**Hand-over after the visit: standard-size steering servo**

The customer makes small geared actuators and sells them to builders of model cars and crawlers. They want a standard-size metal-gear RC servo for steering, 50,000 a year. They cut their own gears, but nothing finer than module 0.3. Assembly is by hand at benches.

**What it must do, at 6 V**
- 15 kg·cm (1.47 N·m) at stall, about a third of that in normal driving.
- 330°/s unloaded, which is 0.18 s for 60°.
- Take the steering link's pull on a 20 mm horn.
- Turn 45° each way for pulses of 1 to 2 ms at 50 Hz, and at least 75° each way for radios that send more.
- No more than 1.5° of play at the horn.
- Wheels jam against rocks. A stall must not burn it out.

**What it must fit**
- A chassis opening of 20.5 x 41 mm in plate 2 or 3 mm thick. The ears rest on the plate, with four open-sided 5 mm holes, 10 mm apart across and 49 mm along.
- The shaft stands 10 mm from the opening's middle, towards the end where the lead leaves.
- At most 30 mm below the plate's top face and 20 mm above it.
- Horns with the 25-tooth, 5.9 mm spline, held by an M3 x 6 screw.
- A receiver that supplies 4.8 to 6 V through 0.64 mm square pins at 2.54 mm. Lead at least 250 mm long.

**Conditions**
- At most 70 g.
- Wet grass, puddles and dust: IP54.
- Owners open these servos to change gears, so that must be possible with a screwdriver.

# The design

## What the steering link asks

Stall torque on a 20 mm horn is a pull of 1.47 / 0.02 = 74 N, sideways, at the very top of the shaft. That pull and the last gear's tooth force size the output. The working load is 0.49 N·m.

The 20.5 mm opening sets the rest. With 1.5 mm walls, about 17 mm is left inside for the motor and every wheel.

## Motor and ratio in a 17 mm room

I take a brushed motor 17 mm across and 16 mm long: 14,600 rpm and 8.5 mN·m at stall, about 8.1 mN·m behind lead and bridge. It stands shaft-up at the end away from the output.

- Speed: 14,600 rpm / 263 = 55.5 rpm = 333°/s.
- Torque: 8.1 mN·m x 263 x 0.69 = 1.47 N·m. The 69% efficiency is an estimate.

| Choice | Alternative | Why it loses |
|---|---|---|
| Motor upright | Lying across the case | Can, boss and pinion need 20 mm; there are 17 |
| Four gear stages | Three, keeping the 2.6:1 last stage | The other two need 10:1 each. A 50-tooth wheel at module 0.3 is already 15.3 mm across, so its pinion would have 5 teeth |
| Ball bearings on the output | Plain bores | Up to 287 N on the two together x 0.15 friction x 3 mm = 0.13 N·m, 9% of the torque |
| Three-piece case | Two pieces | Gears load from above the deck, motor and board from below, so both ends must open |

## Four stages on four axes

| Stage | Teeth | Module | Centres |
|---|---|---|---|
| Motor to first gear | 9:50 | 0.3 | 8.85 mm |
| First to second | 11:50 | 0.3 | 9.15 mm |
| Second to third | 9:36 | 0.4 | 9.15 mm |
| Third to output | 10:26 | 0.6 | 11 mm |

The first and third gears share a 2 mm centre pin, the third riding on the first. The second gear's axis is 0.3 mm from the motor's. Its bearing post stands on a tower over the motor pinion, and its wheel is a bell that hangs over both. Under a flat wheel, the 4.7 mm that reach into the bell would add to the height: 16.9 + 4.7 = 21.6 mm, over the 20 allowed. The tower is cut back on one side so that the first wheel drops straight in and meshes with the motor pinion inside.

**Third wheel.** Its roots see an estimated 370 MPa at stall, above the 310 MPa yield of half-hard brass. It is hardened steel, as is the second pinion that drives it.

**Second pinion.** Its root radius is 1.48 mm. A bore for a 2 mm pin would leave 0.47 mm of wall, so it is solid and cut on its own shaft.

**Centre pin.** The last mesh pushes the third pinion with 208 N, midway between inserts 10.5 mm apart: 208 x 5.3 x 5.2 / 10.5 = 546 N·mm, or 700 MPa in the pin, and the third wheel's mesh adds to that. The pin must be hardened bearing steel. Knurled brass inserts spread its load in the plastic.

## Holding the output shaft

The bearings' middles are 9.65 mm apart. The tooth force is 1,470 / 7.94 / cos 27° = 208 N, 2.75 mm above the lower one. The link pulls 15.15 mm above it, in a direction that depends on the horn, so each bearing is worked out for its own worst case.

- Upper: 208 x 2.75 / 9.65 + 74 x 15.15 / 9.65 = 175 N.
- Lower: 208 x 6.9 / 9.65 + 74 x 5.5 / 9.65 = 191 N.

Both have a static rating of 218 N. The lower bearing sits inside the gear's hub, on a hollow spigot of the deck. The potentiometer's shaft comes up through that spigot into a slot in the gear. The slot is 1.95 mm wide for 2 mm flats, so the sensor reads the output without play.

A headed pin on the output wheel meets blocks in the cover at ±90°, inside the potentiometer's 220°. The controller stops at ±85°.

## Keeping water out

Each seam has a lip, and round its foot a 0.9 mm ring in a groove 0.65 mm deep: 28% squeeze. The shaft has an O-ring above its bearing, each case screw has one under its collar, and a rubber grommet is pinched round the lead.

Four 1.7 x 30 mm screws run from the cap through the middle case into the cover. The output wheel's tips pass 1.7 mm from two of their axes, which leaves no room for the boss of a larger screw.

## Pieces, materials and processes

| Piece | Material | Process, and what it asks |
|---|---|---|
| Gear cover, middle case, bottom cap | PA6-GF30 | Injection moulded; everything draws along the shaft, 0.5° draft on tall walls. The tower's bearing is reamed |
| Output gear | Brass C360 | Turned, tapped, milled, broached, hobbed; hub and neck lie below the tooth roots so the tools run out |
| First and second wheel | Brass C360 | Turned, broached, hobbed |
| Third wheel | 42CrMo4 | The same, then hardened |
| First and third pinion | 42CrMo4, tempered bar | Turned, reamed, hobbed; the teeth run on through the stub and key it in its wheel |
| Second pinion | 42CrMo4 | Turned, hobbed, hardened, ground |
| Motor pinion, pin inserts | Brass C360 | Turned; the pinion hobbed, the inserts knurled |
| Centre pin, stop pin | 100Cr6 | Hardened, ground; the stop pin is headed first |
| Grommet | NBR | Compression moulded |
| Label | PET film | Die-cut |
| Board | FR4 | Etched, placed, reflowed |

Bought: motor, potentiometer, two ball bearings, O-rings, screws, plug housing and contacts.

## Board and wires

The 17 x 18.3 mm board lies under the potentiometer, between posts on the cap and ledges in the case, without a screw. It carries a controller, a 3.3 V regulator and an H-bridge. A stall takes about 6 V x 2.2 A = 13 W, so the controller cuts the drive back after two seconds.

The three-wire lead is 290 mm long. Two wires go to the motor and three to the potentiometer. The latter lie in a loop, so the board can come out to be soldered.

## Assembly and gear changes

1. Press the pinions into their wheels, the motor's onto its shaft, and the inserts, stop pin and lower bearing home.
2. Fit the centre pin, then the motor from below and its two screws from above.
3. Drop in the first gear, second gear, output and third gear, in that order.
4. Add the upper bearing, seals and cover.
5. From below, fit the potentiometer and its screw.
6. Thread the lead through the cap, solder the board, seat it and close the cap.
7. Drive the four screws, then test.

For a gear change the same four screws free the cover, and the gears lift out upwards. The cap comes loose too, so the owner has to hold it in place.

## Check against the brief

| Target | Verdict |
|---|---|
| 1.47 N·m at stall | To be tested; reached by calculation with no margin, so a stronger motor is needed before release |
| 330°/s | To be tested; 333°/s by calculation, with almost no margin for drag: 1% of stall torque uses it up, so the motor must be faster too |
| Link's pull on a 20 mm horn | Met by calculation for a link level with the spline: at most 175 and 191 N on bearings rated 218 N at rest. About 3.5 mm higher, the lower one is at its limit; the customer has to give the ball stud's height |
| 45° each way, at least 75° possible | Gears and stops allow 90°, controller 85°; its program is to be tested |
| Play up to 1.5° | Estimated under 1°; to be tested |
| Survives a stall | To be tested; drive cut back after 2 s, to a current yet to be worked out |
| Opening 20.5 x 41 mm | Body met, 20.4 x 40.5 mm. Tilting the grommet through needs an estimated 40.98 mm in 3 mm plate, which moulding tolerance can use up: its 3.4 mm nose must be shortened, then tested |
| Ear holes, shaft position | Met: 10 x 49 mm, 5 mm holes; shaft at 10.1 mm, and the body, 40.15 mm long within the plate, has 0.4 mm at each end to shift to 10 |
| 30 mm below, 20 mm above | Met: 26.4 and 16.9 mm |
| Spline, M3 x 6, plug | Met: 25 teeth on 5.9 mm, thread 6 mm deep, sockets for 0.64 mm pins at 2.54 mm |
| 4.8 to 6 V | To be tested; full ratings only at 6 V |
| Lead 250 mm | Met, 290 mm |
| 70 g | Estimated 58 g; to be weighed |
| IP54 | To be tested |
| Gears changed with a screwdriver | Met: four screws |
| Module 0.3 or coarser | Met: gears 0.3 to 0.6 |
| 50,000 a year, by hand | Not shown: hobbing and bench times are needed |

Still open:

- **Brass teeth.** The output's flanks see an estimated 570 MPa at the working load, about their contact yield, and 985 MPa at stall. They will bed in and wear. The gear must change to steel unless the customer, not yet asked, names a life that brass can reach.
- **No clutch.** A hard knock on the wheels goes straight into the teeth. How hard, and whether a sprung horn will soften it, is a question for the customer.
- **The tower.** Where it is cut back, 0.7 mm of plastic remains beside the second gear's bearing. Its stress at stall has to be calculated.

design.py (build123d, millimetres) builds the pieces and their assembly, and ends with product, the parts list, where each made piece names the folder of its shop programs. Its other words: bodies: what moves as one, the first standing still; joins: how the copies of a body hold; joints: a tree, each at 0 in the pose drawn; stops: copies that meet at the end of a range; couples: gears, screws, belts and cables; cables: drawn only; order: each copy with the way it comes from, and how far; show: about six seconds of the product at work; yearly: how many are made in a year; spec: the ratings, loads, sizes and flows of such a product; drives: what moves each axis; tools: tool points with their payload. Part 1 of 2:

FILE: design.py
"""Standard-size 15 kg cm metal-gear RC servo. The output shaft points up; shaft and lead are at the +y end."""

import math
from typing import NamedTuple

from build123d import *


# Case
WIDTH, LENGTH, CORNER_R = 20, 40.1, 1  # at the upper seam; 20.4 x 40.5 at the lower, for the standard servo's 20.5 x 41 opening
CAP_Z, LOWER_SEAM, UPPER_SEAM = 0.7, 4.7, 26.4
DRAFT = 0.5  # of the tall moulded walls
SLOPE = math.tan(math.radians(DRAFT))
FLARE = SLOPE * (UPPER_SEAM - LOWER_SEAM)  # a side, down the middle case
EDGE_R, ROOT_R = 0.3, 0.4  # outside and inside edges
LEAD, SMALL_LEAD, BREAK = 0.3, 0.2, 0.1  # lead-ins, those on walls too thin for more, and broken edges

# Seams: a lip on the lower piece enters the upper one. A ring lies in a groove round its foot, and the screws draw the
# upper piece's flat rim down on it: the groove's depth sets the squeeze, at 28%
LIP_INSET, LIP_T, LIP_H, LIP_R, LIP_PLAY = 1.5, 0.8, 1.3, 1.3, 0.2
LIP_END = 0.7  # the lip ends this far before each screw's axis, and is broken where a wheel or the motor comes near
SEAL_CORD, SEAL_W, SEAL_DEPTH = 0.9, 1.15, 0.65
CRUSH_R, CRUSH, CRUSH_OFFSET = 0.4, 0.03, 1.3  # eight ribs centre the upper piece on the lip, without play
SCREW_INSET = 2.8
SCREW_X, SCREW_Y = WIDTH / 2 - SCREW_INSET, LENGTH / 2 - SCREW_INSET
CORNERS = [(sx * SCREW_X, sy * SCREW_Y) for sy in (-1, 1) for sx in (-1, 1)]
SCREW_D, SCREW_L, SCREW_HOLE, SCREW_PILOT, POST_R = 1.7, 30, 1.8, 1.35, 1.9  # a larger screw's boss would meet the output wheel
SCREW_PITCH, SCREW_THREAD, SHANK_D = 0.75, 8, 1.45
SCREW_HEAD_D, SCREW_HEAD_H, COLLAR_D, COLLAR_T, SCREW_SEAT_Z, TIP_ROOM = 3.2, 1.4, 4, 0.4, 2.7, 0.5


# Gear train: involute spur gears with shifted profiles. Teeth and pins run in grease, which is not drawn
class Teeth(NamedTuple):
    count: int
    module: float
    shift: float
    backlash: float = 0
    angle: float = 20
    topping: float = 0  # turned off tips that would be too pointed

    @property
    def pitch_r(self):
        return self.module * self.count / 2

    @property
    def tip_r(self):
        return self.pitch_r + self.module * (1 + self.shift) - self.topping

    @property
    def root_r(self):
        return self.pitch_r - self.module * (1.25 - self.shift)

    def half_angle(self, r):
        """Half the angle that a tooth covers at radius r."""
        pressure = math.radians(self.angle)
        thickness = self.module * (math.pi / 2 + 2 * self.shift * math.tan(pressure)) - self.backlash
        roll = math.acos(min(self.pitch_r * math.cos(pressure) / r, 1))
        return math.degrees(thickness / (2 * self.pitch_r) + math.tan(pressure) - pressure - math.tan(roll) + roll)


MOTOR_PINION, WHEEL_1 = Teeth(9, 0.3, 0.5, topping=0.03), Teeth(50, 0.3, -0.5, 0.05)  # the finest module that the shop hobs
PINION_1, WHEEL_2 = Teeth(11, 0.3, 0.5), Teeth(50, 0.3, -0.5, 0.04)
PINION_2, WHEEL_3 = Teeth(9, 0.4, 0.45, topping=0.03), Teeth(36, 0.4, -0.1, 0.02)  # hardened: 370 MPa at the roots at stall
PINION_3, OUTPUT_WHEEL = Teeth(10, 0.6, 0.3, 0.04, 25, 0.04), Teeth(26, 0.6, 0.05, 0, 25)  # 205 MPa at the brass roots at stall, notch included
OUTPUT_Y, OUTPUT_CENTRES = 10.1, 11
CENTRE_Y = OUTPUT_Y - OUTPUT_CENTRES
FAR_Y = CENTRE_Y - PINION_1.pitch_r - WHEEL_2.pitch_r  # the second gear's axis
MOTOR_Y = CENTRE_Y - WHEEL_1.pitch_r - MOTOR_PINION.pitch_r
TRAVEL, SOFT_LIMIT = 90, 85  # each way: to the stops, and as far as the controller goes

MOTOR_PINION_Z, MOTOR_PINION_H, MOTOR_PINION_BORE = 23.2, 1.8, 1.48  # pressed on the 1.5 shaft
WHEEL_1_Z, WHEEL_1_H, PINION_1_H, STUB_1_D = 23.8, 0.8, 2, 3.6
WHEEL_2_Z, WHEEL_2_H, STUB_2_D, STUB_2_H = 24.9, 1.4, 4, 2
BELL_D, BELL_BORE, BELL_H = 9.6, 7.6, 6.7
WHEEL_3_Z, WHEEL_3_H, STUB_3_D = 31.9, 2.2, 6.4
GEAR_TOP = WHEEL_3_Z + WHEEL_3_H
PINION_3_Z = WHEEL_1_Z + WHEEL_1_H + PINION_1_H  # the third gear rides on the first
PINION_2_Z = WHEEL_2_Z + BELL_H - STUB_2_H
PINION_2_H, PINION_3_H = GEAR_TOP - WHEEL_2_Z - BELL_H, WHEEL_3_Z - PINION_3_Z
PRESS, SERRATION_PLAY, GEAR_ROOM, POST_ROOM = 0.03, 0.04, 0.2, 0.18
INSERT_BORE, INSERT_D, INSERT_H, INSERT_BOSS_R, INSERT_PRESS = 2, 3.5, 2, 2.75, 0.04
RUN_PLAY, SEAT_PLAY = 0.015, 0.005  # of what turns on a ground pin, and of the centre pin in its inserts
CENTRE_PIN_D = INSERT_BORE - SEAT_PLAY
BORE_CLOSURE = 0.01  # of the first and the third pinion, as its wheel is pressed on
PINION_BORE = round(CENTRE_PIN_D + RUN_PLAY + BORE_CLOSURE, 2)
FOOT_BORE, FOOT_L = 1.2, 2.5  # the second pinion is cut on its own shaft, whose foot runs in the tower and whose top in an insert
END_PLAY = 0.2  # of whatever lies between two mouldings
DECK_INSERT_Z, COVER_INSERT_Z = WHEEL_1_Z - INSERT_H, GEAR_TOP + END_PLAY
CENTRE_PIN_L = GEAR_TOP + INSERT_H - DECK_INSERT_Z

# Output gear, its bearings and its seal
OUTPUT_Z, HUB_D, HUB_H, OUTPUT_H, SHOULDER_D, JOURNAL_TOP = 25.1, 13, 1.5, 5, 6.5, 39
WHEEL_TOP = HUB_H + OUTPUT_H  # from the hub's underside
SPLINE_TEETH, SPLINE_D, SPLINE_ROOT_D, SPLINE_ANGLE = 25, 5.9, 5.25, 90  # the 25T servo horn spline
SPLINE_FLANK = 0.5  # a groove's side, run out past the tips
SPLINE_Z, TIP_Z, SPLINE_CHAMFER, NECK_D, HORN_MOUTH = 39.7, 43.3, 0.3, 5.1, 3.4
HORN_SCREW_D, HORN_PITCH, HORN_THREAD, HORN_DRILL_DEPTH = 3, 0.5, 6, 7.5  # for the M3 x 6 horn screw
# Both bearings are rated 218 N at rest. Stall and the link's pull put 175 N on the upper and 190 N on the lower
UPPER_BEARING, UPPER_BEARING_Z = (6, 10, 3), 34.5  # MR106ZZ: bore, outside, width
LOWER_BEARING, RELIEF_D, RELIEF_H = (6, 10, 2.5), 8.5, 0.2  # MR106, open, in the hub under the wheel
BEARING_PLAY = 0.01  # on the journal, on the spigot and in the cover: they go together by hand
JOURNAL_D, SPIGOT_D, COVER_SEAT_D = UPPER_BEARING[0] - BEARING_PLAY, LOWER_BEARING[0] - BEARING_PLAY, UPPER_BEARING[1] + BEARING_PLAY
SEAT_D = LOWER_BEARING[1] - 0.006  # M7, a light press
SLOT_W, SLOT_L, SLOT_DEPTH = 1.95, 4.4, 2.5  # grips the flats of the potentiometer's acetal shaft, without play
STOP_PIN_D, STOP_PIN_L, STOP_PIN_R, STOP_PIN_PRESS, STOP_HOLE_DEPTH = 2.5, 2.8, 5.3, 0.02, 3.4
STOP_HEAD_D, STOP_HEAD_H = 3.8, 2.6  # 50 MPa on its seat at stall
SHAFT_CORD, GLAND_D, GLAND_H, SHAFT_HOLE = 1, 7.6, 1.1, 6.2
GLAND_Z = UPPER_BEARING_Z + UPPER_BEARING[2] + END_PLAY

# Gear cover
SHOULDER_Z, TOP_Z, NOSE_Z, SHOULDER_END = 36.6, 37.4, 34.8, 18
PANEL_W, PANEL_DRAFT, SHAFT_PANEL_END, SHAFT_PANEL_FOOT = 19, 3, 18.4, 19.6
LABEL_PANEL_END, LABEL_PANEL_FOOT = -13.9, -15.5
GROOVE_W, GROOVE_Z, BUMP_R = 0.8, 36.8, 2.1
RECESS_W, RECESS_L, RECESS_Y, RECESS_DEPTH = 15.8, 10.5, -7.4, 0.3
LABEL_W, LABEL_L, LABEL_Y, LABEL_T, LABEL_R = 15.4, 9.4, -7, 0.15, 0.5
BOSS_FOOT_D, BOSS_TOP_D, BOSS_Z, CROWN_D, CROWN_H = 13.8, 10.6, 39.6, 9, 0.15
EAR_SPAN, EAR_T, HORN_R, EAR_EDGE_R = 54, 3, 0.3, 0.2
EAR_RIB_W, EAR_RIB_H, EAR_RIB_L = 1.2, 1.2, 6
MOUNT_X, MOUNT_Y, MOUNT_D, MOUNT_GAP = 10, 49, 5, 4.2  # the standard servo's mounting pattern
ROOM_Z, CEILING_Z, VAULT_W, VAULT_FROM, VAULT_TO = 33.3, 36, 16.2, -13.6, 17.6
BEARING_BOSS_R, RIB_T, STOP_T, STOP_X, STOP_PLAY = 6.2, 1, 2.8, 4.8, 0.05

# Middle case
DECK_UNDER, DECK_Z, RECESS_Z, MOTOR_Z, BRIDGE_W = 22.6, 24, 23.6, 21, 5.4
TOWER_R, TOWER_Z, CHAMBER_Z, TOWER_POST_R = 3.5, 26.4, 25.3, 1.9
PEDESTAL_R, PEDESTAL_Z, LAND_R, POT_HOLE, DECK_RIB_T, DECK_RIB_Y = 5.5, 24.8, 3.4, 3.2, 1.2, 1.8
MOTOR_PLAY, PARTITION_Y, POT_FENCE_H, LEDGE_X, LEDGE_W, LEDGE_YS = 0.05, -4, 2.5, 7.7, 1.2, (5, 13)

# Motor and potentiometer
MOTOR_D, MOTOR_L, MOTOR_BOSS_D, MOTOR_BOSS_H, MOTOR_SHAFT_D = 17, 16, 5, 1.4, 1.5
MOTOR_SCREW_X, MOTOR_SCREW_D, MOTOR_SCREW_L, MOTOR_THREAD = 5.5, 1.6, 4, 3
MOTOR_SCREW_HOLE, MOTOR_SCREW_BORE, MOTOR_SCREW_Z = 1.8, 3.6, 23
MOTOR_SCREW_HEAD_D, MOTOR_SCREW_HEAD_H = 3.2, 1.3  # ISO 7045
MOTOR_TAG_X, TAG_W, TAG_T, TAG_H = 5.5, 1.4, 0.3, 2.2
POT_W, POT_H, POT_TAB_T, POT_TAB_Y, POT_SHAFT_D, POT_PLAY = 10, 6.5, 0.8, -7.25, 3, 0.05
POT_FLATS, POT_FLATS_L, POT_ANGLE = 2, 2.4, 220
POT_TAG_X, POT_TAG_PITCH, POT_SCREW_L, POT_BOSS_R = -3.8, 2.5, 6, 2.1
POT_TAB_Z = DECK_UNDER - POT_H
UNIT_PLAY = 0.03  # between the fixed and the moving part of a bought unit

# Bottom cap, grommet and board
CAP_EDGE_R = 0.6
FLOOR_Z, SOLE, SOLE_INSET = 1.9, [(10, 39), (16.6, 29)], 2.2  # the raised cross between the screws: width and length of its arms
HEAD_BORE, CAP_BOSS_R, CAP_BOSS_Z = 4.2, 3, 4.4
SCREW_RING_BORE, SCREW_CORD, SCREW_GLAND_D, SCREW_GLAND_H = 1.4, 0.7, 3.2, 0.52  # each screw's collar squeezes its ring by 25%
NOTCH_W, FLANGE_W, FLANGE_T, FLANGE_PLAY, NOSE_L, NOSE_H = 6.2, 8.2, 1, 0.05, 3.4, 4.4
PINCH, SIDE_PINCH = 0.2, 0.4
WIRE_D = WIRE_PITCH = 1.1
LEAD_Z, MOTOR_WIRE_D, POT_WIRE_D = 3, 0.9, 0.7
SLACK_Y, SLACK_Z, SLACK_BEND = 2, 11.8, 3.2  # the loop of the potentiometer's wires
BOARD_W, BOARD_L, BOARD_T, BOARD_Y, BOARD_Z, BOARD_R, BOARD_NOTCH = 17, 18.3, 0.8, 9.3, 8.6, 0.6, 3.6
LEAD_PADS = {"black": (-2.2, 3), "red": (0, 3), "white": (2.2, 3)}  # from the board's middle
MOTOR_PADS = {"red": (-6.9, -7.5), "black": (6.9, -7.5)}
POT_PADS = [(6.7, 1.5), (6.7, 2.95), (6.7, 4.4)]
COIL_X, COIL_Y, COIL_R, COIL_ANGLE = -20, 39, 12.5, 900  # the 290 mm lead lies coiled behind the case
SPLIT_X, SPLIT_Y = -18.1, -10  # where its wires part for the plug

# Plug: the standard servo connector, three sockets for 0.64 mm square pins at 2.54 mm
PLUG_W, PLUG_L, PLUG_T, PLUG_PITCH, PLUG_X, PLUG_Y = 7.6, 14, 2.5, 2.54, -18.8, -35.7
PLUG_BEVEL, PLUG_BEVEL_L, KEY_W, KEY_L, MOUTH, MOUTH_L = 0.6, 9, 1, 1.3, 1, 0.8
CAVITY, LATCH_Y, LATCH_L, WINDOW_L, LATCH_SLIT = 1.7, 3.2, 5.8, 2, 0.3
CONTACT_L, CONTACT_BOX, CONTACT_BOX_L, CONTACT_T = 11.5, 1.6, 4.4, 0.2

UP = (Align.CENTER, Align.CENTER, Align.MIN)
DOWN = (Align.CENTER, Align.CENTER, Align.MAX)


def polar(r, angle):
    return r * math.cos(math.radians(angle)), r * math.sin(math.radians(angle))


def level(z):
    return Plane.XY.offset(z)


def outline(z, inset=0.0, radius=CORNER_R):
    """The case's plan at height z, drawn in by inset."""
    with BuildSketch(level(z)) as plan:
        RectangleRounded(WIDTH - 2 * inset, LENGTH - 2 * inset, radius)
    return plan.sketch


def lip_outline(z, grow=0.0):
    return outline(z, LIP_INSET - grow, LIP_R + grow)


def lip(seam, foot):
    """A lip's outside, from foot up past the seam, with its lead-in."""
    with BuildPart() as block:
        extrude(lip_outline(foot), seam + LIP_H - foot)
        chamfer(block.faces().sort_by(Axis.Z)[-1].edges(), LEAD)
        with BuildSketch(level(seam)):
            with GridLocations(WIDTH, LENGTH, 2, 2):
                Rectangle(2 * (SCREW_INSET + LIP_END), 2 * (SCREW_INSET + LIP_END))
        extrude(amount=LIP_H, mode=Mode.SUBTRACT)
    return block.part


def lip_gaps(seam, radius, y):
    """The plan of what a lip leaves free for a round part at (0, y)."""
    gap = 2 * math.sqrt(radius ** 2 - (WIDTH / 2 - LIP_INSET - LIP_T) ** 2) + LIP_T
    with BuildSketch(level(seam)) as plan:
        with Locations((0, y)):
            Circle(radius)
            Rectangle(WIDTH, gap)
            Rectangle(gap, WIDTH)
    return plan.sketch


def crush_ribs(seam, top):
    """Two to a corner, where the screw's post backs the lip."""
    reach = SCREW_INSET - LIP_INSET + CRUSH_R - CRUSH
    centres = [(math.copysign(SCREW_X + dx, x), math.copysign(SCREW_Y + dy, y)) for x, y in CORNERS for dx, dy in ((reach, -CRUSH_OFFSET), (-CRUSH_OFFSET, reach))]
    with BuildPart() as ribs:
        extrude(discs(top, CRUSH_R + SLOPE * (top - seam), *centres), seam - top, taper=DRAFT)
    return ribs.part


def seal_groove(seam):
    """The room for a case ring, to be cut away."""
    with BuildPart() as groove:
        extrude(lip_outline(seam, SEAL_W), -SEAL_DEPTH)
        extrude(lip_outline(seam), -SEAL_DEPTH, mode=Mode.SUBTRACT)
    return groove.part


def discs(z, radius, *centres):
    with BuildSketch(level(z)) as plan:
        with Locations(*centres):
            Circle(radius)
    return plan.sketch


def bars(z, width, length, *centres):
    with BuildSketch(level(z)) as plan:
        with Locations(*centres):
            Rectangle(width, length)
    return plan.sketch


def half_section(*corners):
    """A turned piece's half section, from (radius, z) corners."""
    with BuildSketch(Plane.XZ) as section:
        with BuildLine():
            Polyline(*corners, close=True)
        make_face()
    return section.sketch


def socket(mouth, diameter, depth, lead=LEAD):
    """A flat-bottomed hole with a lead-in chamfer, to be cut away. It runs up from its mouth, or down if depth is negative."""
    r = diameter / 2
    with BuildPart() as hole:
        revolve(half_section((0, 0), (r + lead, 0), (r, math.copysign(lead, depth)), (r, depth), (0, depth)))
    return Pos(*mouth) * hole.part


def pocket(plan, depth):
    """A moulded room with draft and a rounded floor, to be cut away. It runs up from its plan, or down if depth is negative."""
    with BuildPart() as room:
        extrude(plan, depth, taper=DRAFT)
        fillet(room.faces().sort_by(Axis.Z, reverse=depth > 0)[0].edges(), ROOT_R)
    return room.part


def side_view(*corners):
    """A section along the case, from (y, z) corners."""
    with BuildSketch(Plane.YZ) as section:
        with BuildLine():
            Polyline(*corners, close=True)
        make_face()
    return section.sketch


def tooth_gaps(teeth, z):
    """The gaps that the hob cuts, with a tooth on +x."""
    half_pitch = 180 / teeth.count
    start_r = max(teeth.root_r, teeth.pitch_r * math.cos(math.radians(teeth.angle)))
    radii = (start_r, (2 * start_r + teeth.tip_r) / 3, teeth.tip_r + teeth.module / 10)
    flank = [polar(r, half_pitch - teeth.half_angle(r)) for r in radii]
    foot = polar(teeth.root_r, half_pitch - teeth.half_angle(start_r))
    mouth = (teeth.tip_r + teeth.module, flank[-1][1])
    with BuildSketch() as gap:
        with BuildLine():
            ThreePointArc(*flank)
            Line(flank[-1], mouth)
            if start_r > teeth.root_r:
                Line(foot, flank[0])
            mirror(about=Plane.XZ)
            Line(mouth, (mouth[0], -mouth[1]))
            ThreePointArc(foot, (teeth.root_r, 0), (foot[0], -foot[1]))
        make_face()
    with BuildSketch(level(z)) as gaps:
        with PolarLocations(0, teeth.count, start_angle=half_pitch):
            add(gap.sketch)
    return gaps.sketch


def serration(pinion, stub_d):
    """Corners of the broached hole that takes a pinion's turned-down teeth: tight on their tips, free on flanks and roots."""
    major, minor = stub_d / 2, pinion.root_r + 0.4 * pinion.module
    half = lambda r: pinion.half_angle(r) + math.degrees(SERRATION_PLAY / r)
    tooth = [(minor, -half(minor)), (major, -half(major)), (major, 0), (major, half(major)), (minor, half(minor))]
    return [polar(r, k * 360 / pinion.count + a) for k in range(pinion.count) for r, a in tooth]


def cover_skin():
    """The gear cover's outside."""
    end = LENGTH / 2
    with BuildPart() as shell:
        extrude(outline(UPPER_SEAM), SHOULDER_Z - UPPER_SEAM + 1, taper=DRAFT)
        roof = side_view((-end, UPPER_SEAM), (-end, NOSE_Z), (CENTRE_Y + GROOVE_W, SHOULDER_Z), (SHOULDER_END, SHOULDER_Z), (end, NOSE_Z), (end, UPPER_SEAM))
        extrude(roof, WIDTH, both=True, mode=Mode.INTERSECT)
        roofs = shell.faces().filter_by(lambda f: f.normal_at().Z > 0.5)
        walls = shell.faces().filter_by(lambda f: abs(f.normal_at().Z) < 0.1)
        fillet([e for e in roofs.edges() if e in walls.edges()], EDGE_R)
    with BuildPart() as panels:
        foot_z = NOSE_Z - EDGE_R
        lean = (TOP_Z - foot_z) * math.tan(math.radians(PANEL_DRAFT))
        extrude(bars(foot_z, PANEL_W + 2 * lean - EDGE_R, LENGTH + 2, (0, 0)), TOP_Z - foot_z, taper=PANEL_DRAFT)
        extrude(side_view((LABEL_PANEL_FOOT, foot_z), (LABEL_PANEL_END, TOP_Z), (SHAFT_PANEL_END, TOP_Z), (SHAFT_PANEL_FOOT, foot_z)), WIDTH, both=True, mode=Mode.INTERSECT)
        chamfer(panels.faces().sort_by(Axis.Z)[-1].edges(), BREAK)
    with BuildPart() as ears:
        with BuildSketch(level(UPPER_SEAM)):
            RectangleRounded(WIDTH, EAR_SPAN, CORNER_R)
        extrude(amount=EAR_T, taper=DRAFT)
        with BuildSketch(level(UPPER_SEAM)):
            with GridLocations(MOUNT_X, MOUNT_Y, 2, 2):
                Circle(MOUNT_D / 2)
            with GridLocations(MOUNT_X, EAR_SPAN, 2, 2):
                Rectangle(MOUNT_GAP, EAR_SPAN - MOUNT_Y)
        extrude(amount=EAR_T, mode=Mode.SUBTRACT)
        upright = ears.edges().filter_by(lambda e: e.geom_type == GeomType.LINE and abs(e.tangent_at().Z) > 0.99)
        fillet(upright.filter_by(lambda e: abs(abs(abs(e.center().X) - MOUNT_X / 2) - MOUNT_GAP / 2) < 0.01), HORN_R)
        fillet(ears.faces().sort_by(Axis.Z)[-1].edges(), EAR_EDGE_R)
    with BuildPart() as blends:  # where the ears meet the end walls
        extrude(bars(UPPER_SEAM, WIDTH + 2, LENGTH + 2, (0, 0)), EAR_T)
        extrude(outline(UPPER_SEAM), 2 * EAR_T, taper=DRAFT)
        fillet(blends.faces().filter_by(Axis.Z).sort_by(Axis.Z)[1].inner_wires()[0].edges(), ROOT_R)
        extrude(bars(UPPER_SEAM, WIDTH - 2 * EDGE_R, LENGTH + 2 * ROOT_R, (0, 0)), 2 * EAR_T, mode=Mode.INTERSECT)
    with BuildPart() as skin:
        add([shell.part, ears.part, blends.part, panels.part])
        ear_z, wall = UPPER_SEAM + EAR_T, end - EDGE_R
        for side in (-1, 1):  # a rib runs out along the middle of each ear
            extrude(side_view((side * wall, ear_z), (side * wall, ear_z + EAR_RIB_H), (side * (end + EAR_RIB_L), ear_z)), EAR_RIB_W / 2, both=True)
        with BuildSketch(level(GROOVE_Z)):  # the groove between the two panels goes round the bump over the centre pin
            with Locations((0, CENTRE_Y)):
                Rectangle(WIDTH + 2, GROOVE_W, align=(Align.CENTER, Align.MIN))
                Circle(BUMP_R + GROOVE_W)
                Circle(BUMP_R, mode=Mode.SUBTRACT)
                Rectangle(WIDTH, WIDTH, align=(Align.CENTER, Align.MAX), mode=Mode.SUBTRACT)
        extrude(amount=TOP_Z - GROOVE_Z, mode=Mode.SUBTRACT)
        with BuildSketch(level(TOP_Z)):
            with Locations((0, RECESS_Y)):
                RectangleRounded(RECESS_W, RECESS_L, EDGE_R)
        extrude(amount=-RECESS_DEPTH, mode=Mode.SUBTRACT)
        with Locations((0, OUTPUT_Y, TOP_Z)):
            Cone(BOSS_FOOT_D / 2, BOSS_TOP_D / 2, BOSS_Z - TOP_Z, align=UP)
        fillet(skin.faces().sort_by(Axis.Z)[-1].edges(), EDGE_R)
        extrude(discs(BOSS_Z, CROWN_D / 2, (0, OUTPUT_Y)), CROWN_H)
    return skin.part


def make_gear_cover():
    output, pins = (0, OUTPUT_Y), [(0, CENTRE_Y), (0, FAR_Y)]
    post_z, boss_z, stop_z = UPPER_SEAM + LIP_H, COVER_INSERT_Z + END_PLAY, WHEEL_3_Z
    skin = cover_skin()
    with BuildPart() as cover:
        add(skin)
        add(pocket(lip_outline(UPPER_SEAM, LIP_PLAY), ROOM_Z - UPPER_SEAM), mode=Mode.SUBTRACT)
        with BuildSketch(level(UPPER_SEAM), mode=Mode.PRIVATE) as vault:
            with Locations((0, (VAULT_FROM + VAULT_TO) / 2)):
                RectangleRounded(VAULT_W, VAULT_TO - VAULT_FROM, CORNER_R)
        add(pocket(vault.sketch, CEILING_Z - UPPER_SEAM), mode=Mode.SUBTRACT)
        for corner in CORNERS:  # screw posts
            top = CEILING_Z if corner[1] > 0 else ROOM_Z
            with Locations((*corner, post_z)):
                Cone(POST_R, POST_R + SLOPE * (top - post_z), top - post_z, align=UP)
        add(skin, mode=Mode.INTERSECT)
        add(crush_ribs(UPPER_SEAM, ROOM_Z))
        extrude(discs(post_z, OUTPUT_WHEEL.tip_r + POST_ROOM, output), stop_z - post_z, taper=DRAFT, mode=Mode.SUBTRACT)
        extrude(discs(UPPER_BEARING_Z, BEARING_BOSS_R, output), CEILING_Z - UPPER_BEARING_Z)
        extrude(discs(boss_z, INSERT_BOSS_R, *pins), CEILING_Z - boss_z)
        extrude(bars(boss_z + EDGE_R, VAULT_W + RIB_T, RIB_T, *pins), CEILING_Z - boss_z - EDGE_R)  # ribs take the tooth forces
        seat_r, top = COVER_SEAT_D / 2, BOSS_Z + CROWN_H
        seat = half_section((0, UPPER_BEARING_Z), (seat_r + LEAD, UPPER_BEARING_Z), (seat_r, UPPER_BEARING_Z + LEAD), (seat_r, GLAND_Z), (GLAND_D / 2 + LEAD, GLAND_Z),
                            (GLAND_D / 2, GLAND_Z + LEAD), (GLAND_D / 2, GLAND_Z + GLAND_H), (SHAFT_HOLE / 2, GLAND_Z + GLAND_H), (SHAFT_HOLE / 2, top), (0, top))
        revolve(Pos(*output) * seat, Axis((*output, 0), (0, 0, 1)), mode=Mode.SUBTRACT)
        stop_w, stop_l = WIDTH / 2 - RIB_T - STOP_X, STOP_T + STOP_HEAD_D / 2
        for side in (-1, 1):  # end stops: blocks with a round seat for the stop pin's head
            extrude(bars(CEILING_Z, stop_w, stop_l, (side * (STOP_X + stop_w / 2), OUTPUT_Y - stop_l / 2)), stop_z - CEILING_Z, taper=DRAFT)
            extrude(discs(stop_z, STOP_HEAD_D / 2 + STOP_PLAY, (side * STOP_PIN_R, OUTPUT_Y + STOP_PLAY)), UPPER_BEARING_Z - stop_z, mode=Mode.SUBTRACT)
        add(socket((*output, UPPER_BEARING_Z), COVER_SEAT_D, GLAND_Z - UPPER_BEARING_Z, BREAK), mode=Mode.SUBTRACT)
        add([socket((*at, boss_z), INSERT_D, INSERT_H - END_PLAY) for at in pins], mode=Mode.SUBTRACT)
        add([socket((*at, post_z), SCREW_PILOT, SCREW_SEAT_Z + SCREW_L + TIP_ROOM - post_z) for at in CORNERS], mode=Mode.SUBTRACT)
    return cover.part


def motor_chamber():
    """Pilots the motor's boss, and goes on into the tower round its pinion."""
    r = (MOTOR_BOSS_D + MOTOR_PLAY) / 2
    with BuildPart() as room:
        revolve(half_section((0, MOTOR_Z), (r + LEAD, MOTOR_Z), (r, MOTOR_Z + LEAD), (r - SLOPE * (CHAMBER_Z - MOTOR_Z), CHAMBER_Z), (0, CHAMBER_Z)))
    return Pos(0, MOTOR_Y) * room.part


def make_middle_case():
    output, centre, far, motor = (0, OUTPUT_Y), (0, CENTRE_Y), (0, FAR_Y), (0, MOTOR_Y)
    lip_top, post_z, board_top = UPPER_SEAM + LIP_H, LOWER_SEAM + LIP_H, BOARD_Z + BOARD_T + END_PLAY
    pocket_r, reach = MOTOR_D / 2 + MOTOR_PLAY, WIDTH - 2 * RIB_T
    pot_screw, motor_screws = (0, OUTPUT_Y + POT_TAB_Y), [(-MOTOR_SCREW_X, MOTOR_Y), (MOTOR_SCREW_X, MOTOR_Y)]
    with BuildPart() as case:
        extrude(outline(LOWER_SEAM, -FLARE, CORNER_R + FLARE), UPPER_SEAM - LOWER_SEAM, taper=DRAFT)
        add(lip(UPPER_SEAM, UPPER_SEAM))
        add(seal_groove(UPPER_SEAM), mode=Mode.SUBTRACT)

        # Gear side: every gear drops straight in
        add(pocket(outline(lip_top, LIP_INSET + LIP_T), DECK_Z - lip_top), mode=Mode.SUBTRACT)
        with BuildPart():
            extrude(discs(DECK_Z, POST_R, *CORNERS), lip_top - DECK_Z)
            add(lip(UPPER_SEAM, DECK_Z), mode=Mode.INTERSECT)
        for radius, y in ((OUTPUT_WHEEL.tip_r + POST_ROOM, OUTPUT_Y), (WHEEL_1.tip_r + GEAR_ROOM, CENTRE_Y), (WHEEL_2.tip_r + GEAR_ROOM, FAR_Y)):
            extrude(lip_gaps(UPPER_SEAM, radius, y), LIP_H, mode=Mode.SUBTRACT)
        extrude(discs(DECK_Z, WHEEL_2.tip_r + GEAR_ROOM, far), UPPER_SEAM - DECK_Z, mode=Mode.SUBTRACT)
        extrude(discs(DECK_Z, TOWER_R, far), TOWER_Z - DECK_Z)
        extrude(discs(TOWER_Z, TOWER_POST_R, far), PINION_2_Z - TOWER_Z, taper=DRAFT)
        extrude(discs(DECK_Z, PEDESTAL_R, output), PEDESTAL_Z - DECK_Z)
        ribs = [(0, OUTPUT_Y + side * DECK_RIB_Y) for side in (-1, 1)]  # they carry the output's tooth force to the side walls
        extrude(bars(DECK_Z, WIDTH - 2 * LIP_INSET - LIP_T, DECK_RIB_T, *ribs), PEDESTAL_Z - DECK_Z)
        rib_l = LENGTH / 2 - LIP_INSET - LIP_T / 2 - OUTPUT_Y
        extrude(bars(DECK_Z, DECK_RIB_T, rib_l, (0, OUTPUT_Y + rib_l / 2)), PEDESTAL_Z - DECK_Z)
        extrude(discs(PEDESTAL_Z, LAND_R, output), OUTPUT_Z - PEDESTAL_Z)
        extrude(discs(RECESS_Z, WHEEL_1.tip_r + GEAR_ROOM, centre), PINION_2_Z - RECESS_Z, mode=Mode.SUBTRACT)
        with BuildPart() as spigot:
            extrude(discs(OUTPUT_Z, SPIGOT_D / 2, output), LOWER_BEARING[2])
            chamfer(spigot.faces().sort_by(Axis.Z)[-1].edges(), LEAD)

        # Motor and board side
        add(pocket(lip_outline(LOWER_SEAM, LIP_PLAY), DECK_UNDER - LOWER_SEAM), mode=Mode.SUBTRACT)
        grow = SLOPE * (DECK_UNDER - post_z)
        extrude(discs(DECK_UNDER, POST_R + 2 * grow, *CORNERS), post_z - DECK_UNDER, taper=DRAFT)
        add(crush_ribs(LOWER_SEAM, DECK_UNDER))
        with BuildPart():  # the wall between motor and board
            grow = 2 * SLOPE * (DECK_UNDER - BOARD_Z)
            extrude(discs(DECK_UNDER, pocket_r + RIB_T + grow / 2, motor), BOARD_Z - DECK_UNDER, taper=DRAFT)
            extrude(bars(DECK_UNDER, reach + 2, LENGTH / 2, (0, PARTITION_Y + LENGTH / 4)), BOARD_Z - DECK_UNDER, taper=DRAFT, mode=Mode.INTERSECT)
            extrude(bars(DECK_UNDER, reach, RIB_T + grow, (0, PARTITION_Y + (RIB_T + grow) / 2)), BOARD_Z - DECK_UNDER, taper=DRAFT)
        with Locations((*motor, post_z)):
            Cone(pocket_r + SLOPE * (MOTOR_Z - post_z), pocket_r - SLOPE * (DECK_UNDER - MOTOR_Z), DECK_UNDER - post_z, align=UP, mode=Mode.SUBTRACT)
        extrude(bars(MOTOR_Z, reach, BRIDGE_W, motor), DECK_UNDER - MOTOR_Z)  # the motor seats on this bridge
        extrude(discs(MOTOR_Z, TOWER_R, motor), DECK_UNDER - MOTOR_Z)
        extrude(discs(MOTOR_Z, INSERT_BOSS_R, centre), DECK_UNDER - MOTOR_Z)
        ledge_l = WIDTH / 2 - LIP_T - LEDGE_X
        ledges = [(side * (LEDGE_X + ledge_l / 2), y) for side in (-1, 1) for y in LEDGE_YS]
        extrude(bars(DECK_UNDER, ledge_l, LEDGE_W, *ledges), board_top - DECK_UNDER, taper=DRAFT)
        fence_x = POT_W / 2 + POT_PLAY + RIB_T / 2
        extrude(bars(DECK_UNDER, RIB_T, POT_W / 2, (-fence_x, OUTPUT_Y - RIB_T), (fence_x, OUTPUT_Y - RIB_T)), -POT_FENCE_H)
        extrude(discs(DECK_UNDER, POT_BOSS_R, pot_screw), POT_TAB_T - POT_H, taper=DRAFT)

        # Holes
        add(motor_chamber(), mode=Mode.SUBTRACT)
        add(socket((*far, PINION_2_Z), FOOT_BORE, CHAMBER_Z - PINION_2_Z, SMALL_LEAD), mode=Mode.SUBTRACT)
        add(socket((*centre, RECESS_Z), INSERT_D, DECK_INSERT_Z - RECESS_Z), mode=Mode.SUBTRACT)
        extrude(discs(DECK_UNDER, POT_HOLE / 2, output), OUTPUT_Z + LOWER_BEARING[2] - DECK_UNDER, mode=Mode.SUBTRACT)
        with Locations(*[(*at, DECK_Z) for at in motor_screws]):
            CounterBoreHole(MOTOR_SCREW_HOLE / 2, MOTOR_SCREW_BORE / 2, DECK_Z - MOTOR_SCREW_Z, DECK_Z - MOTOR_Z)
        add(socket((*pot_screw, POT_TAB_Z + POT_TAB_T), SCREW_PILOT, POT_SCREW_L + TIP_ROOM - POT_TAB_T), mode=Mode.SUBTRACT)
        extrude(discs(UPPER_SEAM, SCREW_HOLE / 2, *CORNERS), LIP_H, mode=Mode.SUBTRACT)
        with Locations(*[(*corner, post_z) for corner in CORNERS]):
            Cone(SCREW_HOLE / 2 + SLOPE * (UPPER_SEAM - post_z), SCREW_HOLE / 2, UPPER_SEAM - post_z, align=UP, mode=Mode.SUBTRACT)
    return case.part


def make_bottom_cap():
    lip_top = LOWER_SEAM + LIP_H
    with BuildPart() as cap:
        extrude(outline(LOWER_SEAM, -FLARE, CORNER_R + FLARE), CAP_Z - LOWER_SEAM, taper=2 * DRAFT)
        fillet(cap.faces().sort_by(Axis.Z)[0].edges(), CAP_EDGE_R)
        add(lip(LOWER_SEAM, LOWER_SEAM))
        add(seal_groove(LOWER_SEAM), mode=Mode.SUBTRACT)
        add(pocket(outline(lip_top, LIP_INSET + LIP_T), FLOOR_Z - lip_top), mode=Mode.SUBTRACT)
        for z, inset, mode in ((CAP_Z, 0, Mode.ADD), (FLOOR_Z, SOLE_INSET, Mode.SUBTRACT)):  # it stands on a raised cross, cored out inside
            for width, length in SOLE:
                with BuildSketch(level(z)):
                    RectangleRounded(width - 2 * inset, length - 2 * inset, CORNER_R)
                extrude(amount=-CAP_Z, taper=20 * DRAFT, mode=mode)
        with BuildPart():
            extrude(discs(FLOOR_Z, POST_R + SLOPE * (lip_top - FLOOR_Z), *CORNERS), lip_top - FLOOR_Z, taper=DRAFT)
            extrude(discs(FLOOR_Z, CAP_BOSS_R, *CORNERS), CAP_BOSS_Z - FLOOR_Z)
            add(lip(LOWER_SEAM, FLOOR_Z), mode=Mode.INTERSECT)
        extrude(lip_gaps(LOWER_SEAM, MOTOR_D / 2 + GEAR_ROOM, MOTOR_Y), LIP_H, mode=Mode.SUBTRACT)
        prop_l = WIDTH / 2 - LIP_INSET - BREAK - LEDGE_X + EDGE_R
        props = [(side * (LEDGE_X - EDGE_R + prop_l / 2), y) for side in (-1, 1) for y in LEDGE_YS]
        extrude(bars(FLOOR_Z, prop_l, LEDGE_W + EDGE_R, *props), BOARD_Z - FLOOR_Z, taper=DRAFT)  # the board lies on these, under its ledges
        extrude(bars(lip_top, NOTCH_W, 2 * FLANGE_T + LIP_INSET + LIP_T, (0, LENGTH / 2 - LIP_INSET)), FLOOR_Z - lip_top, taper=DRAFT, mode=Mode.SUBTRACT)
        extrude(discs(0, HEAD_BORE / 2, *CORNERS), SCREW_SEAT_Z, mode=Mode.SUBTRACT)
        extrude(discs(SCREW_SEAT_Z, SCREW_GLAND_D / 2, *CORNERS), SCREW_GLAND_H, mode=Mode.SUBTRACT)
        extrude(discs(0, SCREW_HOLE / 2, *CORNERS), lip_top, mode=Mode.SUBTRACT)
    return cap.part


def lead_section():
    """Three wires and the webs between them."""
    with BuildSketch(Plane.XZ) as section:
        with GridLocations(WIRE_PITCH, 0, 3, 1):
            Circle(WIRE_D / 2)
        Rectangle(2 * WIRE_PITCH, WIRE_D / 2)
    return section.sketch


def make_grommet():
    """Its origin is on the lead's axis, at the outside of the case wall. The neck is drawn unsqueezed."""
    lip_y, wall = -FLARE - LIP_INSET, LIP_INSET + LIP_T + FLARE
    floor, seam, lip_top = FLOOR_Z - LEAD_Z, LOWER_SEAM - LEAD_Z, LOWER_SEAM + LIP_H - LEAD_Z
    with BuildPart() as grommet:
        extrude(bars(floor - PINCH, NOTCH_W + 2 * SIDE_PINCH, wall + 4 * FLANGE_PLAY, (0, -wall / 2)), seam - floor + 2 * PINCH)
        extrude(bars(seam + PINCH, FLANGE_W, SEAL_W, (0, lip_y + SEAL_W / 2)), -SEAL_DEPTH - PINCH, mode=Mode.SUBTRACT)  # continues the cap's groove
        extrude(bars(seam, NOTCH_W + 2 * SIDE_PINCH, LIP_T + 2 * FLANGE_PLAY, (0, lip_y - LIP_T / 2 - FLANGE_PLAY)), LIP_H)  # continues the cap's lip
        extrude(bars(floor, FLANGE_W, FLANGE_T, (0, -wall - FLANGE_PLAY - FLANGE_T / 2)), lip_top - floor)
        with BuildSketch(Plane.XZ.offset(-FLANGE_PLAY)):
            RectangleRounded(FLANGE_W, NOSE_H, CORNER_R)
        extrude(amount=-NOSE_L, taper=8)
        fillet(grommet.faces().sort_by(Axis.Y)[-1].edges(), EDGE_R)
        extrude(lead_section(), 2 * NOSE_L, both=True, mode=Mode.SUBTRACT)
    return grommet.part


def make_label():
    with BuildPart() as label:
        with BuildSketch():
            RectangleRounded(LABEL_W, LABEL_L, LABEL_R)
        extrude(amount=LABEL_T)
    return label.part


def make_board():
    with BuildPart() as board:
        with BuildSketch() as plan:
            Rectangle(BOARD_W, BOARD_L)
            with Locations((-BOARD_W / 2, BOARD_L / 2), (BOARD_W / 2, BOARD_L / 2)):
                Rectangle(2 * BOARD_NOTCH, 2 * BOARD_NOTCH, mode=Mode.SUBTRACT)
            fillet(plan.vertices(), BOARD_R)
        extrude(amount=BOARD_T)
    return board.part


def hub_profile():
    """The output gear's turned outside, from its underside to the wheel's rim: (radius, z)."""
    hub_r, tip_r = HUB_D / 2, OUTPUT_WHEEL.tip_r
    return [(hub_r - BREAK, 0), (hub_r, BREAK), (hub_r, HUB_H), (tip_r - BREAK, HUB_H), (tip_r, HUB_H + BREAK)]


def output_profile():
    """The output gear's turned outside, from the wheel's rim to the tip: (radius, z)."""
    tip_r, journal_r, neck_r = OUTPUT_WHEEL.tip_r, JOURNAL_D / 2, NECK_D / 2
    shoulder, journal, spline, tip = (z - OUTPUT_Z for z in (UPPER_BEARING_Z, JOURNAL_TOP, SPLINE_Z, TIP_Z))
    return [(tip_r, WHEEL_TOP - BREAK), (tip_r - BREAK, WHEEL_TOP), (SHOULDER_D / 2, WHEEL_TOP), (SHOULDER_D / 2, shoulder),
            (journal_r, shoulder), (journal_r, journal - LEAD), (journal_r - BREAK, journal), (neck_r, journal), (neck_r, spline), (SPLINE_D / 2, spline),
            (SPLINE_D / 2, tip - SPLINE_CHAMFER), (SPLINE_D / 2 - SPLINE_CHAMFER, tip)]


def make_output_gear():
    tip, recess = TIP_Z - OUTPUT_Z, LOWER_BEARING[2] + RELIEF_H
    core_r = (HORN_SCREW_D - HORN_PITCH) / 2
    with BuildPart() as gear:
        revolve(half_section((0, 0), *hub_profile(), *output_profile(), (0, tip)))
        extrude(tooth_gaps(OUTPUT_WHEEL, HUB_H), OUTPUT_H, mode=Mode.SUBTRACT)
        with BuildSketch(level(tip)):
            with PolarLocations(SPLINE_ROOT_D / 2, SPLINE_TEETH, start_angle=180):
                Polygon((0, 0), polar(SPLINE_FLANK, -SPLINE_ANGLE / 2), polar(SPLINE_FLANK, SPLINE_ANGLE / 2), align=None)
        extrude(amount=SPLINE_Z - TIP_Z, mode=Mode.SUBTRACT)
        revolve(half_section((0, tip), (core_r, tip), (core_r, tip - HORN_DRILL_DEPTH), (0, tip - HORN_DRILL_DEPTH - core_r * math.tan(math.radians(20)))), mode=Mode.SUBTRACT)
        add(socket((0, 0, tip), HORN_SCREW_D, -HORN_THREAD, (HORN_MOUTH - HORN_SCREW_D) / 2), mode=Mode.SUBTRACT)
        add(socket((0, 0, 0), SEAT_D, LOWER_BEARING[2]), mode=Mode.SUBTRACT)
        Cylinder(RELIEF_D / 2, recess, align=UP, mode=Mode.SUBTRACT)
        with BuildSketch(level(recess)):
            SlotOverall(SLOT_L, SLOT_W)
        extrude(amount=SLOT_DEPTH, mode=Mode.SUBTRACT)
        chamfer(gear.faces().filter_by(Axis.Z).filter_by_position(Axis.Z, recess - BREAK, recess + BREAK)[0].inner_wires()[0].edges(), LEAD)
        extrude(discs(WHEEL_TOP, STOP_PIN_D / 2, (0, STOP_PIN_R)), -STOP_HOLE_DEPTH, mode=Mode.SUBTRACT)
    return gear.part


def pinion_profile(teeth, face, stub_d, stub_h, lead):
    """A pinion's turned outside, from the end of its stub: (radius, z)."""
    stub_r, top = (stub_d + PRESS) / 2, stub_h + face
    return [(stub_r - lead, 0), (stub_r, lead), (stub_r, stub_h), (teeth.tip_r, stub_h), (teeth.tip_r, top - BREAK), (teeth.tip_r - BREAK, top)]


def pinion(teeth, face, stub_d, stub_h, lead):
    """The teeth run on through the stub, which is pressed into the wheel's toothed hole."""
    r, top = PINION_BORE / 2, stub_h + face
    with BuildPart() as gear:
        revolve(half_section((r, lead), (r + lead, 0), *pinion_profile(teeth, face, stub_d, stub_h, lead), (r + lead, top), (r, top - lead)))
        extrude(tooth_gaps(teeth, 0), top, mode=Mode.SUBTRACT)
    return gear.part


def make_first_pinion():
    return pinion(PINION_1, PINION_1_H, STUB_1_D, WHEEL_1_H, SMALL_LEAD)


def make_third_pinion():
    return pinion(PINION_3, PINION_3_H, STUB_3_D, WHEEL_3_H, LEAD)


def shaft_profile(stock=0.0):
    """The second pinion's turned outside, from its foot, with stock on the diameters that are ground; the stub ends on z = 0: (radius, z)."""
    foot_r, journal_r, face_top = (FOOT_BORE - RUN_PLAY + stock) / 2, (INSERT_BORE - RUN_PLAY + stock) / 2, STUB_2_H + PINION_2_H
    top = face_top + INSERT_H
    return [(foot_r - SMALL_LEAD, -FOOT_L), (foot_r, SMALL_LEAD - FOOT_L), (foot_r, 0), *pinion_profile(PINION_2, PINION_2_H, STUB_2_D + stock, STUB_2_H, LEAD),
            (journal_r, face_top), (journal_r, top - LEAD), (journal_r - LEAD, top)]


def make_second_pinion():
    """Solid, and one with its shaft: it is carried on both sides of its teeth."""
    profile = shaft_profile()
    with BuildPart() as gear:
        revolve(half_section((0, profile[0][1]), *profile, (0, profile[-1][1])))
        extrude(tooth_gaps(PINION_2, 0), STUB_2_H + PINION_2_H, mode=Mode.SUBTRACT)
    return gear.part


def make_motor_pinion():
    with BuildPart() as gear:
        Cylinder(MOTOR_PINION.tip_r, MOTOR_PINION_H, align=UP)
        chamfer(gear.edges().filter_by(GeomType.CIRCLE), BREAK)
        with Locations(Plane.YX):
            CounterSinkHole(MOTOR_PINION_BORE / 2, MOTOR_PINION_BORE / 2 + BREAK, MOTOR_PINION_H, 90)
        extrude(tooth_gaps(MOTOR_PINION, 0), MOTOR_PINION_H, mode=Mode.SUBTRACT)
    return gear.part


def toothed_hole(on_pinion, stub_d, top, depth):
    """Takes a pinion's stub from above, and is countersunk to guide its teeth in; to be cut away."""
    mouth_r = stub_d / 2 + BREAK
    with BuildPart() as hole:
        with BuildSketch(level(top)):
            Polygon(*serration(on_pinion, stub_d), align=None)
        extrude(amount=-depth)
        with Locations((0, 0, top)):
            Cone(on_pinion.root_r, mouth_r, mouth_r - on_pinion.root_r, align=DOWN)
    return hole.part

def wheel(teeth, face, on_pinion, stub_d):
    with BuildPart() as gear:
        Cylinder(teeth.tip_r, face, align=UP)
        extrude(tooth_gaps(teeth, 0), face, mode=Mode.SUBTRACT)
        add(toothed_hole(on_pinion, stub_d, face, face), mode=Mode.SUBTRACT)
    return gear.part


def make_first_wheel():
    return wheel(WHEEL_1, WHEEL_1_H, PINION_1, STUB_1_D)


def make_third_wheel():
    return wheel(WHEEL_3, WHEEL_3_H, PINION_3, STUB_3_D)


def bell_profile():
    """The second wheel's turned outside, from its underside: (radius, z)."""
    tip_r, hub_r = WHEEL_2.tip_r, BELL_D / 2
    return [(tip_r - BREAK, 0), (tip_r, BREAK), (tip_r, WHEEL_2_H - BREAK), (tip_r - BREAK, WHEEL_2_H), (hub_r, WHEEL_2_H), (hub_r, BELL_H - EDGE_R), (hub_r - EDGE_R, BELL_H)]


def make_second_wheel():
    """A bell that stands over the tower."""
    with BuildPart() as gear:
        revolve(half_section((0, 0), *bell_profile(), (0, BELL_H)))
        Cylinder(BELL_BORE / 2, BELL_H - STUB_2_H, align=UP, mode=Mode.SUBTRACT)
        extrude(tooth_gaps(WHEEL_2, 0), WHEEL_2_H, mode=Mode.SUBTRACT)
        add(toothed_hole(PINION_2, STUB_2_D, BELL_H, STUB_2_H), mode=Mode.SUBTRACT)
    return gear.part


def make_pin_insert():
    # Its knurl is drawn plain
    with BuildPart() as insert:
        Cylinder((INSERT_D + INSERT_PRESS) / 2, INSERT_H, align=UP)
        chamfer(insert.edges().sort_by(Axis.Z)[0], LEAD)
        chamfer(insert.edges().sort_by(Axis.Z)[-1], BREAK)
        with Locations((0, 0, INSERT_H)):
            CounterSinkHole(INSERT_BORE / 2, INSERT_BORE / 2 + LEAD, INSERT_H, 90)
    return insert.part


def pin(diameter, length, lead):
    with BuildPart() as rod:
        Cylinder(diameter / 2, length, align=UP)
        chamfer(rod.edges().filter_by(GeomType.CIRCLE), lead)
    return rod.part


def make_centre_pin():
    return pin(CENTRE_PIN_D, CENTRE_PIN_L, LEAD)


def stop_pin_profile(shank_d=STOP_PIN_D + STOP_PIN_PRESS):
    """From the tip of the shank; the head bears on z = 0: (radius, z)."""
    r, head_r = shank_d / 2, STOP_HEAD_D / 2
    return [(0, -STOP_PIN_L), (r - LEAD, -STOP_PIN_L), (r, LEAD - STOP_PIN_L), (r, 0), (head_r, 0), (head_r, STOP_HEAD_H - BREAK), (head_r - BREAK, STOP_HEAD_H), (0, STOP_HEAD_H)]


def make_stop_pin():
    """Its head lies between the wheel and the cover's bearing boss, so it can't walk out either way."""
    with BuildPart() as rod:
        revolve(half_section(*stop_pin_profile()))
    return rod.part


# Bought parts


def make_inner_ring(bore, outside, width):
    with BuildPart() as ring:
        Cylinder(bore / 2 + (outside - bore) / 7, width, align=UP)
        Hole(bore / 2)
        chamfer(ring.edges().filter_by(GeomType.CIRCLE).sort_by(SortBy.RADIUS)[:2], BREAK)
    return ring.part


def make_outer_ring(bore, outside, width):
    # Balls, cage and any shields are drawn as part of this ring
    shield_r, race_r, r = bore / 2 + (outside - bore) / 7 + UNIT_PLAY, outside / 2 - (outside - bore) / 8, outside / 2
    with BuildPart() as ring:
        revolve(half_section((shield_r, BREAK), (race_r, BREAK), (race_r, 0), (r - BREAK, 0), (r, BREAK), (r, width - BREAK), (r - BREAK, width),
                             (race_r, width), (race_r, width - BREAK), (shield_r, width - BREAK)))
    return ring.part


def make_motor():
    """Its front face is on z = 0."""
    with BuildPart() as can:
        Cylinder(MOTOR_D / 2, MOTOR_L, align=DOWN)
        fillet(can.edges().filter_by(GeomType.CIRCLE), 2 * EDGE_R)
        Cylinder(MOTOR_BOSS_D / 2, MOTOR_BOSS_H, align=UP)
        chamfer(can.edges().sort_by(Axis.Z)[-1], EDGE_R)
        with Locations((0, 0, -MOTOR_L)):
            Cylinder(MOTOR_BOSS_D / 2, MOTOR_BOSS_H, align=DOWN)
            with GridLocations(2 * MOTOR_TAG_X, 0, 2, 1):
                Box(TAG_T, TAG_W, TAG_H, align=DOWN)
        with Locations((0, 0, MOTOR_BOSS_H)):
            Hole((MOTOR_SHAFT_D + UNIT_PLAY) / 2, MOTOR_L + MOTOR_BOSS_H)
        with GridLocations(2 * MOTOR_SCREW_X, 0, 2, 1):
            Hole(MOTOR_SCREW_D / 2, MOTOR_THREAD)
    return can.part


def make_motor_rotor():
    # Only the shaft is drawn; the armature's 4 g are counted with the can
    return pin(MOTOR_SHAFT_D, MOTOR_L + MOTOR_PINION_Z + MOTOR_PINION_H - MOTOR_Z, SMALL_LEAD)


def make_potentiometer():
    """Its front face is on z = 0."""
    with BuildPart() as pot:
        with BuildSketch():
            RectangleRounded(POT_W, POT_W, CORNER_R)
        extrude(amount=-POT_H)
        with BuildSketch(level(-POT_H)):  # fixing tab
            with Locations((0, POT_TAB_Y / 2)):
                SlotCenterToCenter(-POT_TAB_Y, 2 * POT_BOSS_R, rotation=90)
            with Locations((0, POT_TAB_Y)):
                Circle(SCREW_HOLE / 2, mode=Mode.SUBTRACT)
        extrude(amount=POT_TAB_T)
        with Locations((POT_TAG_X, 0, -POT_H)):
            with GridLocations(0, POT_TAG_PITCH, 1, 3):
                Box(TAG_T, TAG_W, TAG_H, align=DOWN)
        Hole((POT_SHAFT_D + UNIT_PLAY) / 2, POT_H - POT_TAB_T)
    return pot.part


def make_potentiometer_shaft():
    flats_z = OUTPUT_Z + LOWER_BEARING[2] + BREAK - DECK_UNDER
    with BuildPart() as shaft:
        extrude(discs(POT_TAB_T - POT_H, POT_SHAFT_D / 2, (0, 0)), flats_z + POT_H - POT_TAB_T)
        with BuildSketch(level(flats_z)):
            Circle(POT_SHAFT_D / 2)
            Rectangle(POT_SHAFT_D, POT_FLATS, mode=Mode.INTERSECT)
        extrude(amount=POT_FLATS_L)
        chamfer(shaft.faces().sort_by(Axis.Z)[-1].edges(), LEAD)
    return shaft.part


def pan_screw(d, length, head_d, head_h, point, tip_d):
    with BuildPart() as screw:
        Cylinder(head_d / 2, head_h, align=UP)
        fillet(screw.edges().sort_by(Axis.Z)[-1], head_h / 2)
        revolve(half_section((0, 0), (d / 2, 0), (d / 2, point - length), (tip_d / 2, -length), (0, -length)))
        with BuildSketch(level(head_h)):  # cross recess
            Rectangle(0.55 * head_d, d / 4)
            Rectangle(d / 4, 0.55 * head_d)
        extrude(amount=-head_h / 2, mode=Mode.SUBTRACT)
    return screw.part


def make_tapping_screw(length):
    return pan_screw(SCREW_D, length, SCREW_HEAD_D, SCREW_HEAD_H, 0.8 * SCREW_D, SCREW_D / 5)


def make_case_screw():
    """Its thread is rolled on the tip, and stands proud of the plain shank."""
    with BuildPart() as screw:
        add(make_tapping_screw(SCREW_L))
        Cylinder(COLLAR_D / 2, COLLAR_T, align=UP)
        with BuildSketch():
            Circle(SCREW_D)
            Circle(SHANK_D / 2, mode=Mode.SUBTRACT)
        extrude(amount=SCREW_THREAD - SCREW_L, mode=Mode.SUBTRACT)
    return screw.part


def make_motor_screw():
    return pan_screw(MOTOR_SCREW_D, MOTOR_SCREW_L, MOTOR_SCREW_HEAD_D, MOTOR_SCREW_HEAD_H, SMALL_LEAD, MOTOR_SCREW_D - 2 * SMALL_LEAD)


def make_o_ring(bore, cord):
    with BuildPart() as ring:
        Torus((bore + cord) / 2, cord / 2)
    return ring.part


def make_case_ring():
    """An O-ring, as it lies stretched round the foot of a lip."""
    path = lip_outline(0, SEAL_W / 2).wire()
    with BuildPart() as ring:
        with BuildSketch(Plane(path @ 0, z_dir=path % 0)):
            Circle(SEAL_CORD / 2)
        sweep(path=path)
    return ring.part


def make_plug_housing():
    """Its mouths are on y = 0, and it lies on its latches."""
    with BuildPart() as plug:
        Box(PLUG_W, PLUG_L, PLUG_T, align=(Align.CENTER, Align.MIN, Align.MIN))
        with BuildSketch(Plane.XZ):  # two bevels key it in the receiver
            with Locations((-PLUG_W / 2, PLUG_T), (PLUG_W / 2, PLUG_T)):
                RegularPolygon(PLUG_BEVEL, 4)
        extrude(amount=-PLUG_BEVEL_L, mode=Mode.SUBTRACT)
        with Locations((-PLUG_W / 2, PLUG_L, 0)):
            Box(KEY_W, KEY_L, PLUG_T, align=(Align.MAX, Align.MAX, Align.MIN))
        ways = [(k * PLUG_PITCH, PLUG_T / 2) for k in (-1, 0, 1)]
        with BuildSketch(Plane.XZ):
            with Locations(*ways):
                Rectangle(MOUTH + EDGE_R, MOUTH + EDGE_R)
        extrude(amount=-MOUTH_L, taper=15, mode=Mode.SUBTRACT)
        with BuildSketch(Plane.XZ.offset(-MOUTH_L)):
            with Locations(*ways):
                Rectangle(CAVITY, CAVITY)
        extrude(amount=MOUTH_L - PLUG_L, mode=Mode.SUBTRACT)
        with BuildSketch():  # a window and two slits free each latch
            with Locations(*[(x, LATCH_Y) for x, _ in ways]):
                Rectangle(CAVITY, LATCH_L, align=(Align.CENTER, Align.MIN))
            with Locations(*[(x, LATCH_Y + WINDOW_L) for x, _ in ways]):
                Rectangle(CAVITY - 2 * LATCH_SLIT, LATCH_L, align=(Align.CENTER, Align.MIN), mode=Mode.SUBTRACT)
        extrude(amount=PLUG_T / 2, mode=Mode.SUBTRACT)
        latch_y, floor = MOUTH_L + CONTACT_BOX_L + BREAK, (PLUG_T - CAVITY) / 2
        for x, _ in ways:  # barbs
            extrude(Pos(x, 0) * side_view((latch_y, floor), (latch_y, floor + EDGE_R + BREAK), (latch_y + WINDOW_L, floor)), CAVITY / 2 - LATCH_SLIT, both=True)
    return plug.part


def make_plug_contact():
    """A box for the pin, a web, and the barrel that is crimped on the wire; along +y."""
    barrel_l = CONTACT_L / 3
    with BuildPart() as contact:
        Box(CONTACT_BOX, CONTACT_BOX_L, CONTACT_BOX, align=(Align.CENTER, Align.MIN, Align.CENTER))
        Box(MOUTH, CONTACT_BOX_L - CONTACT_T, MOUTH, align=(Align.CENTER, Align.MIN, Align.CENTER), mode=Mode.SUBTRACT)
        with Locations((0, CONTACT_BOX_L, CONTACT_BOX / 2)):
            Box(MOUTH, CONTACT_L - CONTACT_BOX_L, CONTACT_T, align=(Align.CENTER, Align.MIN, Align.MAX))
        with BuildSketch(Plane.XZ.offset(-CONTACT_L)):
            Rectangle(CONTACT_BOX, CONTACT_BOX)
            Circle(WIRE_PITCH / 2, mode=Mode.SUBTRACT)
        extrude(amount=barrel_l)
    return contact.part


def meshed(angle, teeth, mate, toward):
    """The angle at which mate stands in mesh with teeth, which stand at angle; toward is the way from their centre to its."""
    return toward + 180 - (angle - toward) * teeth.count / mate.count - 180 / mate.count


THIRD_ANGLE = meshed(0, OUTPUT_WHEEL, PINION_3, -90)
SECOND_ANGLE = meshed(THIRD_ANGLE, WHEEL_3, PINION_2, -90)
FIRST_ANGLE = meshed(SECOND_ANGLE, WHEEL_2, PINION_1, 90)
MOTOR_ANGLE = meshed(FIRST_ANGLE, WHEEL_1, MOTOR_PINION, -90)


def lead_wire(colour, lane):
    """One wire of the flat lead, from its pad through the grommet and the coil to its contact; lane counts across the lead."""
    pad_x, pad_y = LEAD_PADS[colour]
    way = [(0, LENGTH / 2 + y, LEAD_Z, 90) for y in (-LIP_INSET - LIP_T - FLANGE_T / 2, NOSE_L + 1)]
    for angle in range(0, COIL_ANGLE + 1, 60):
        x, y = polar(COIL_R, angle)
        way.append((COIL_X + x, COIL_Y + y, WIRE_PITCH / 2 + (WIRE_PITCH + BREAK) * angle / 360, angle + 90))
    way.append((SPLIT_X, SPLIT_Y, PLUG_T / 2, 270))
    points = [["case", [pad_x, BOARD_Y + pad_y, BOARD_Z], [0, 0, -1]]]
    for x, y, z, heading in way:
        dx, dy = polar(1, heading)
        points.append(["case", [x + lane * WIRE_PITCH * dy, y - lane * WIRE_PITCH * dx, z], [dx, dy, 0]])
    points += [["case", [PLUG_X - lane * PLUG_PITCH, PLUG_Y + y, PLUG_T / 2], [0, -1, 0]] for y in (PLUG_L, MOUTH_L + CONTACT_L - 2)]
    return {"d": WIRE_D, "finish": f"{colour} plastic", "through": points}


def motor_wire(colour, pad):
    side, tag_z = math.copysign(1, pad[0]), MOTOR_Z - MOTOR_L - TAG_H + MOTOR_WIRE_D
    return {"d": MOTOR_WIRE_D, "finish": f"{colour} plastic", "through": [
        ["case", [pad[0], BOARD_Y + pad[1], BOARD_Z], [0, 0, -1]],
        ["case", [side * (MOTOR_TAG_X + MOTOR_WIRE_D), BOARD_Y + pad[1] - 4.5, tag_z - EDGE_R], [0, -1, 0]],
        ["case", [side * MOTOR_TAG_X, MOTOR_Y + TAG_W / 2, tag_z], [0, -1, 0]]]}
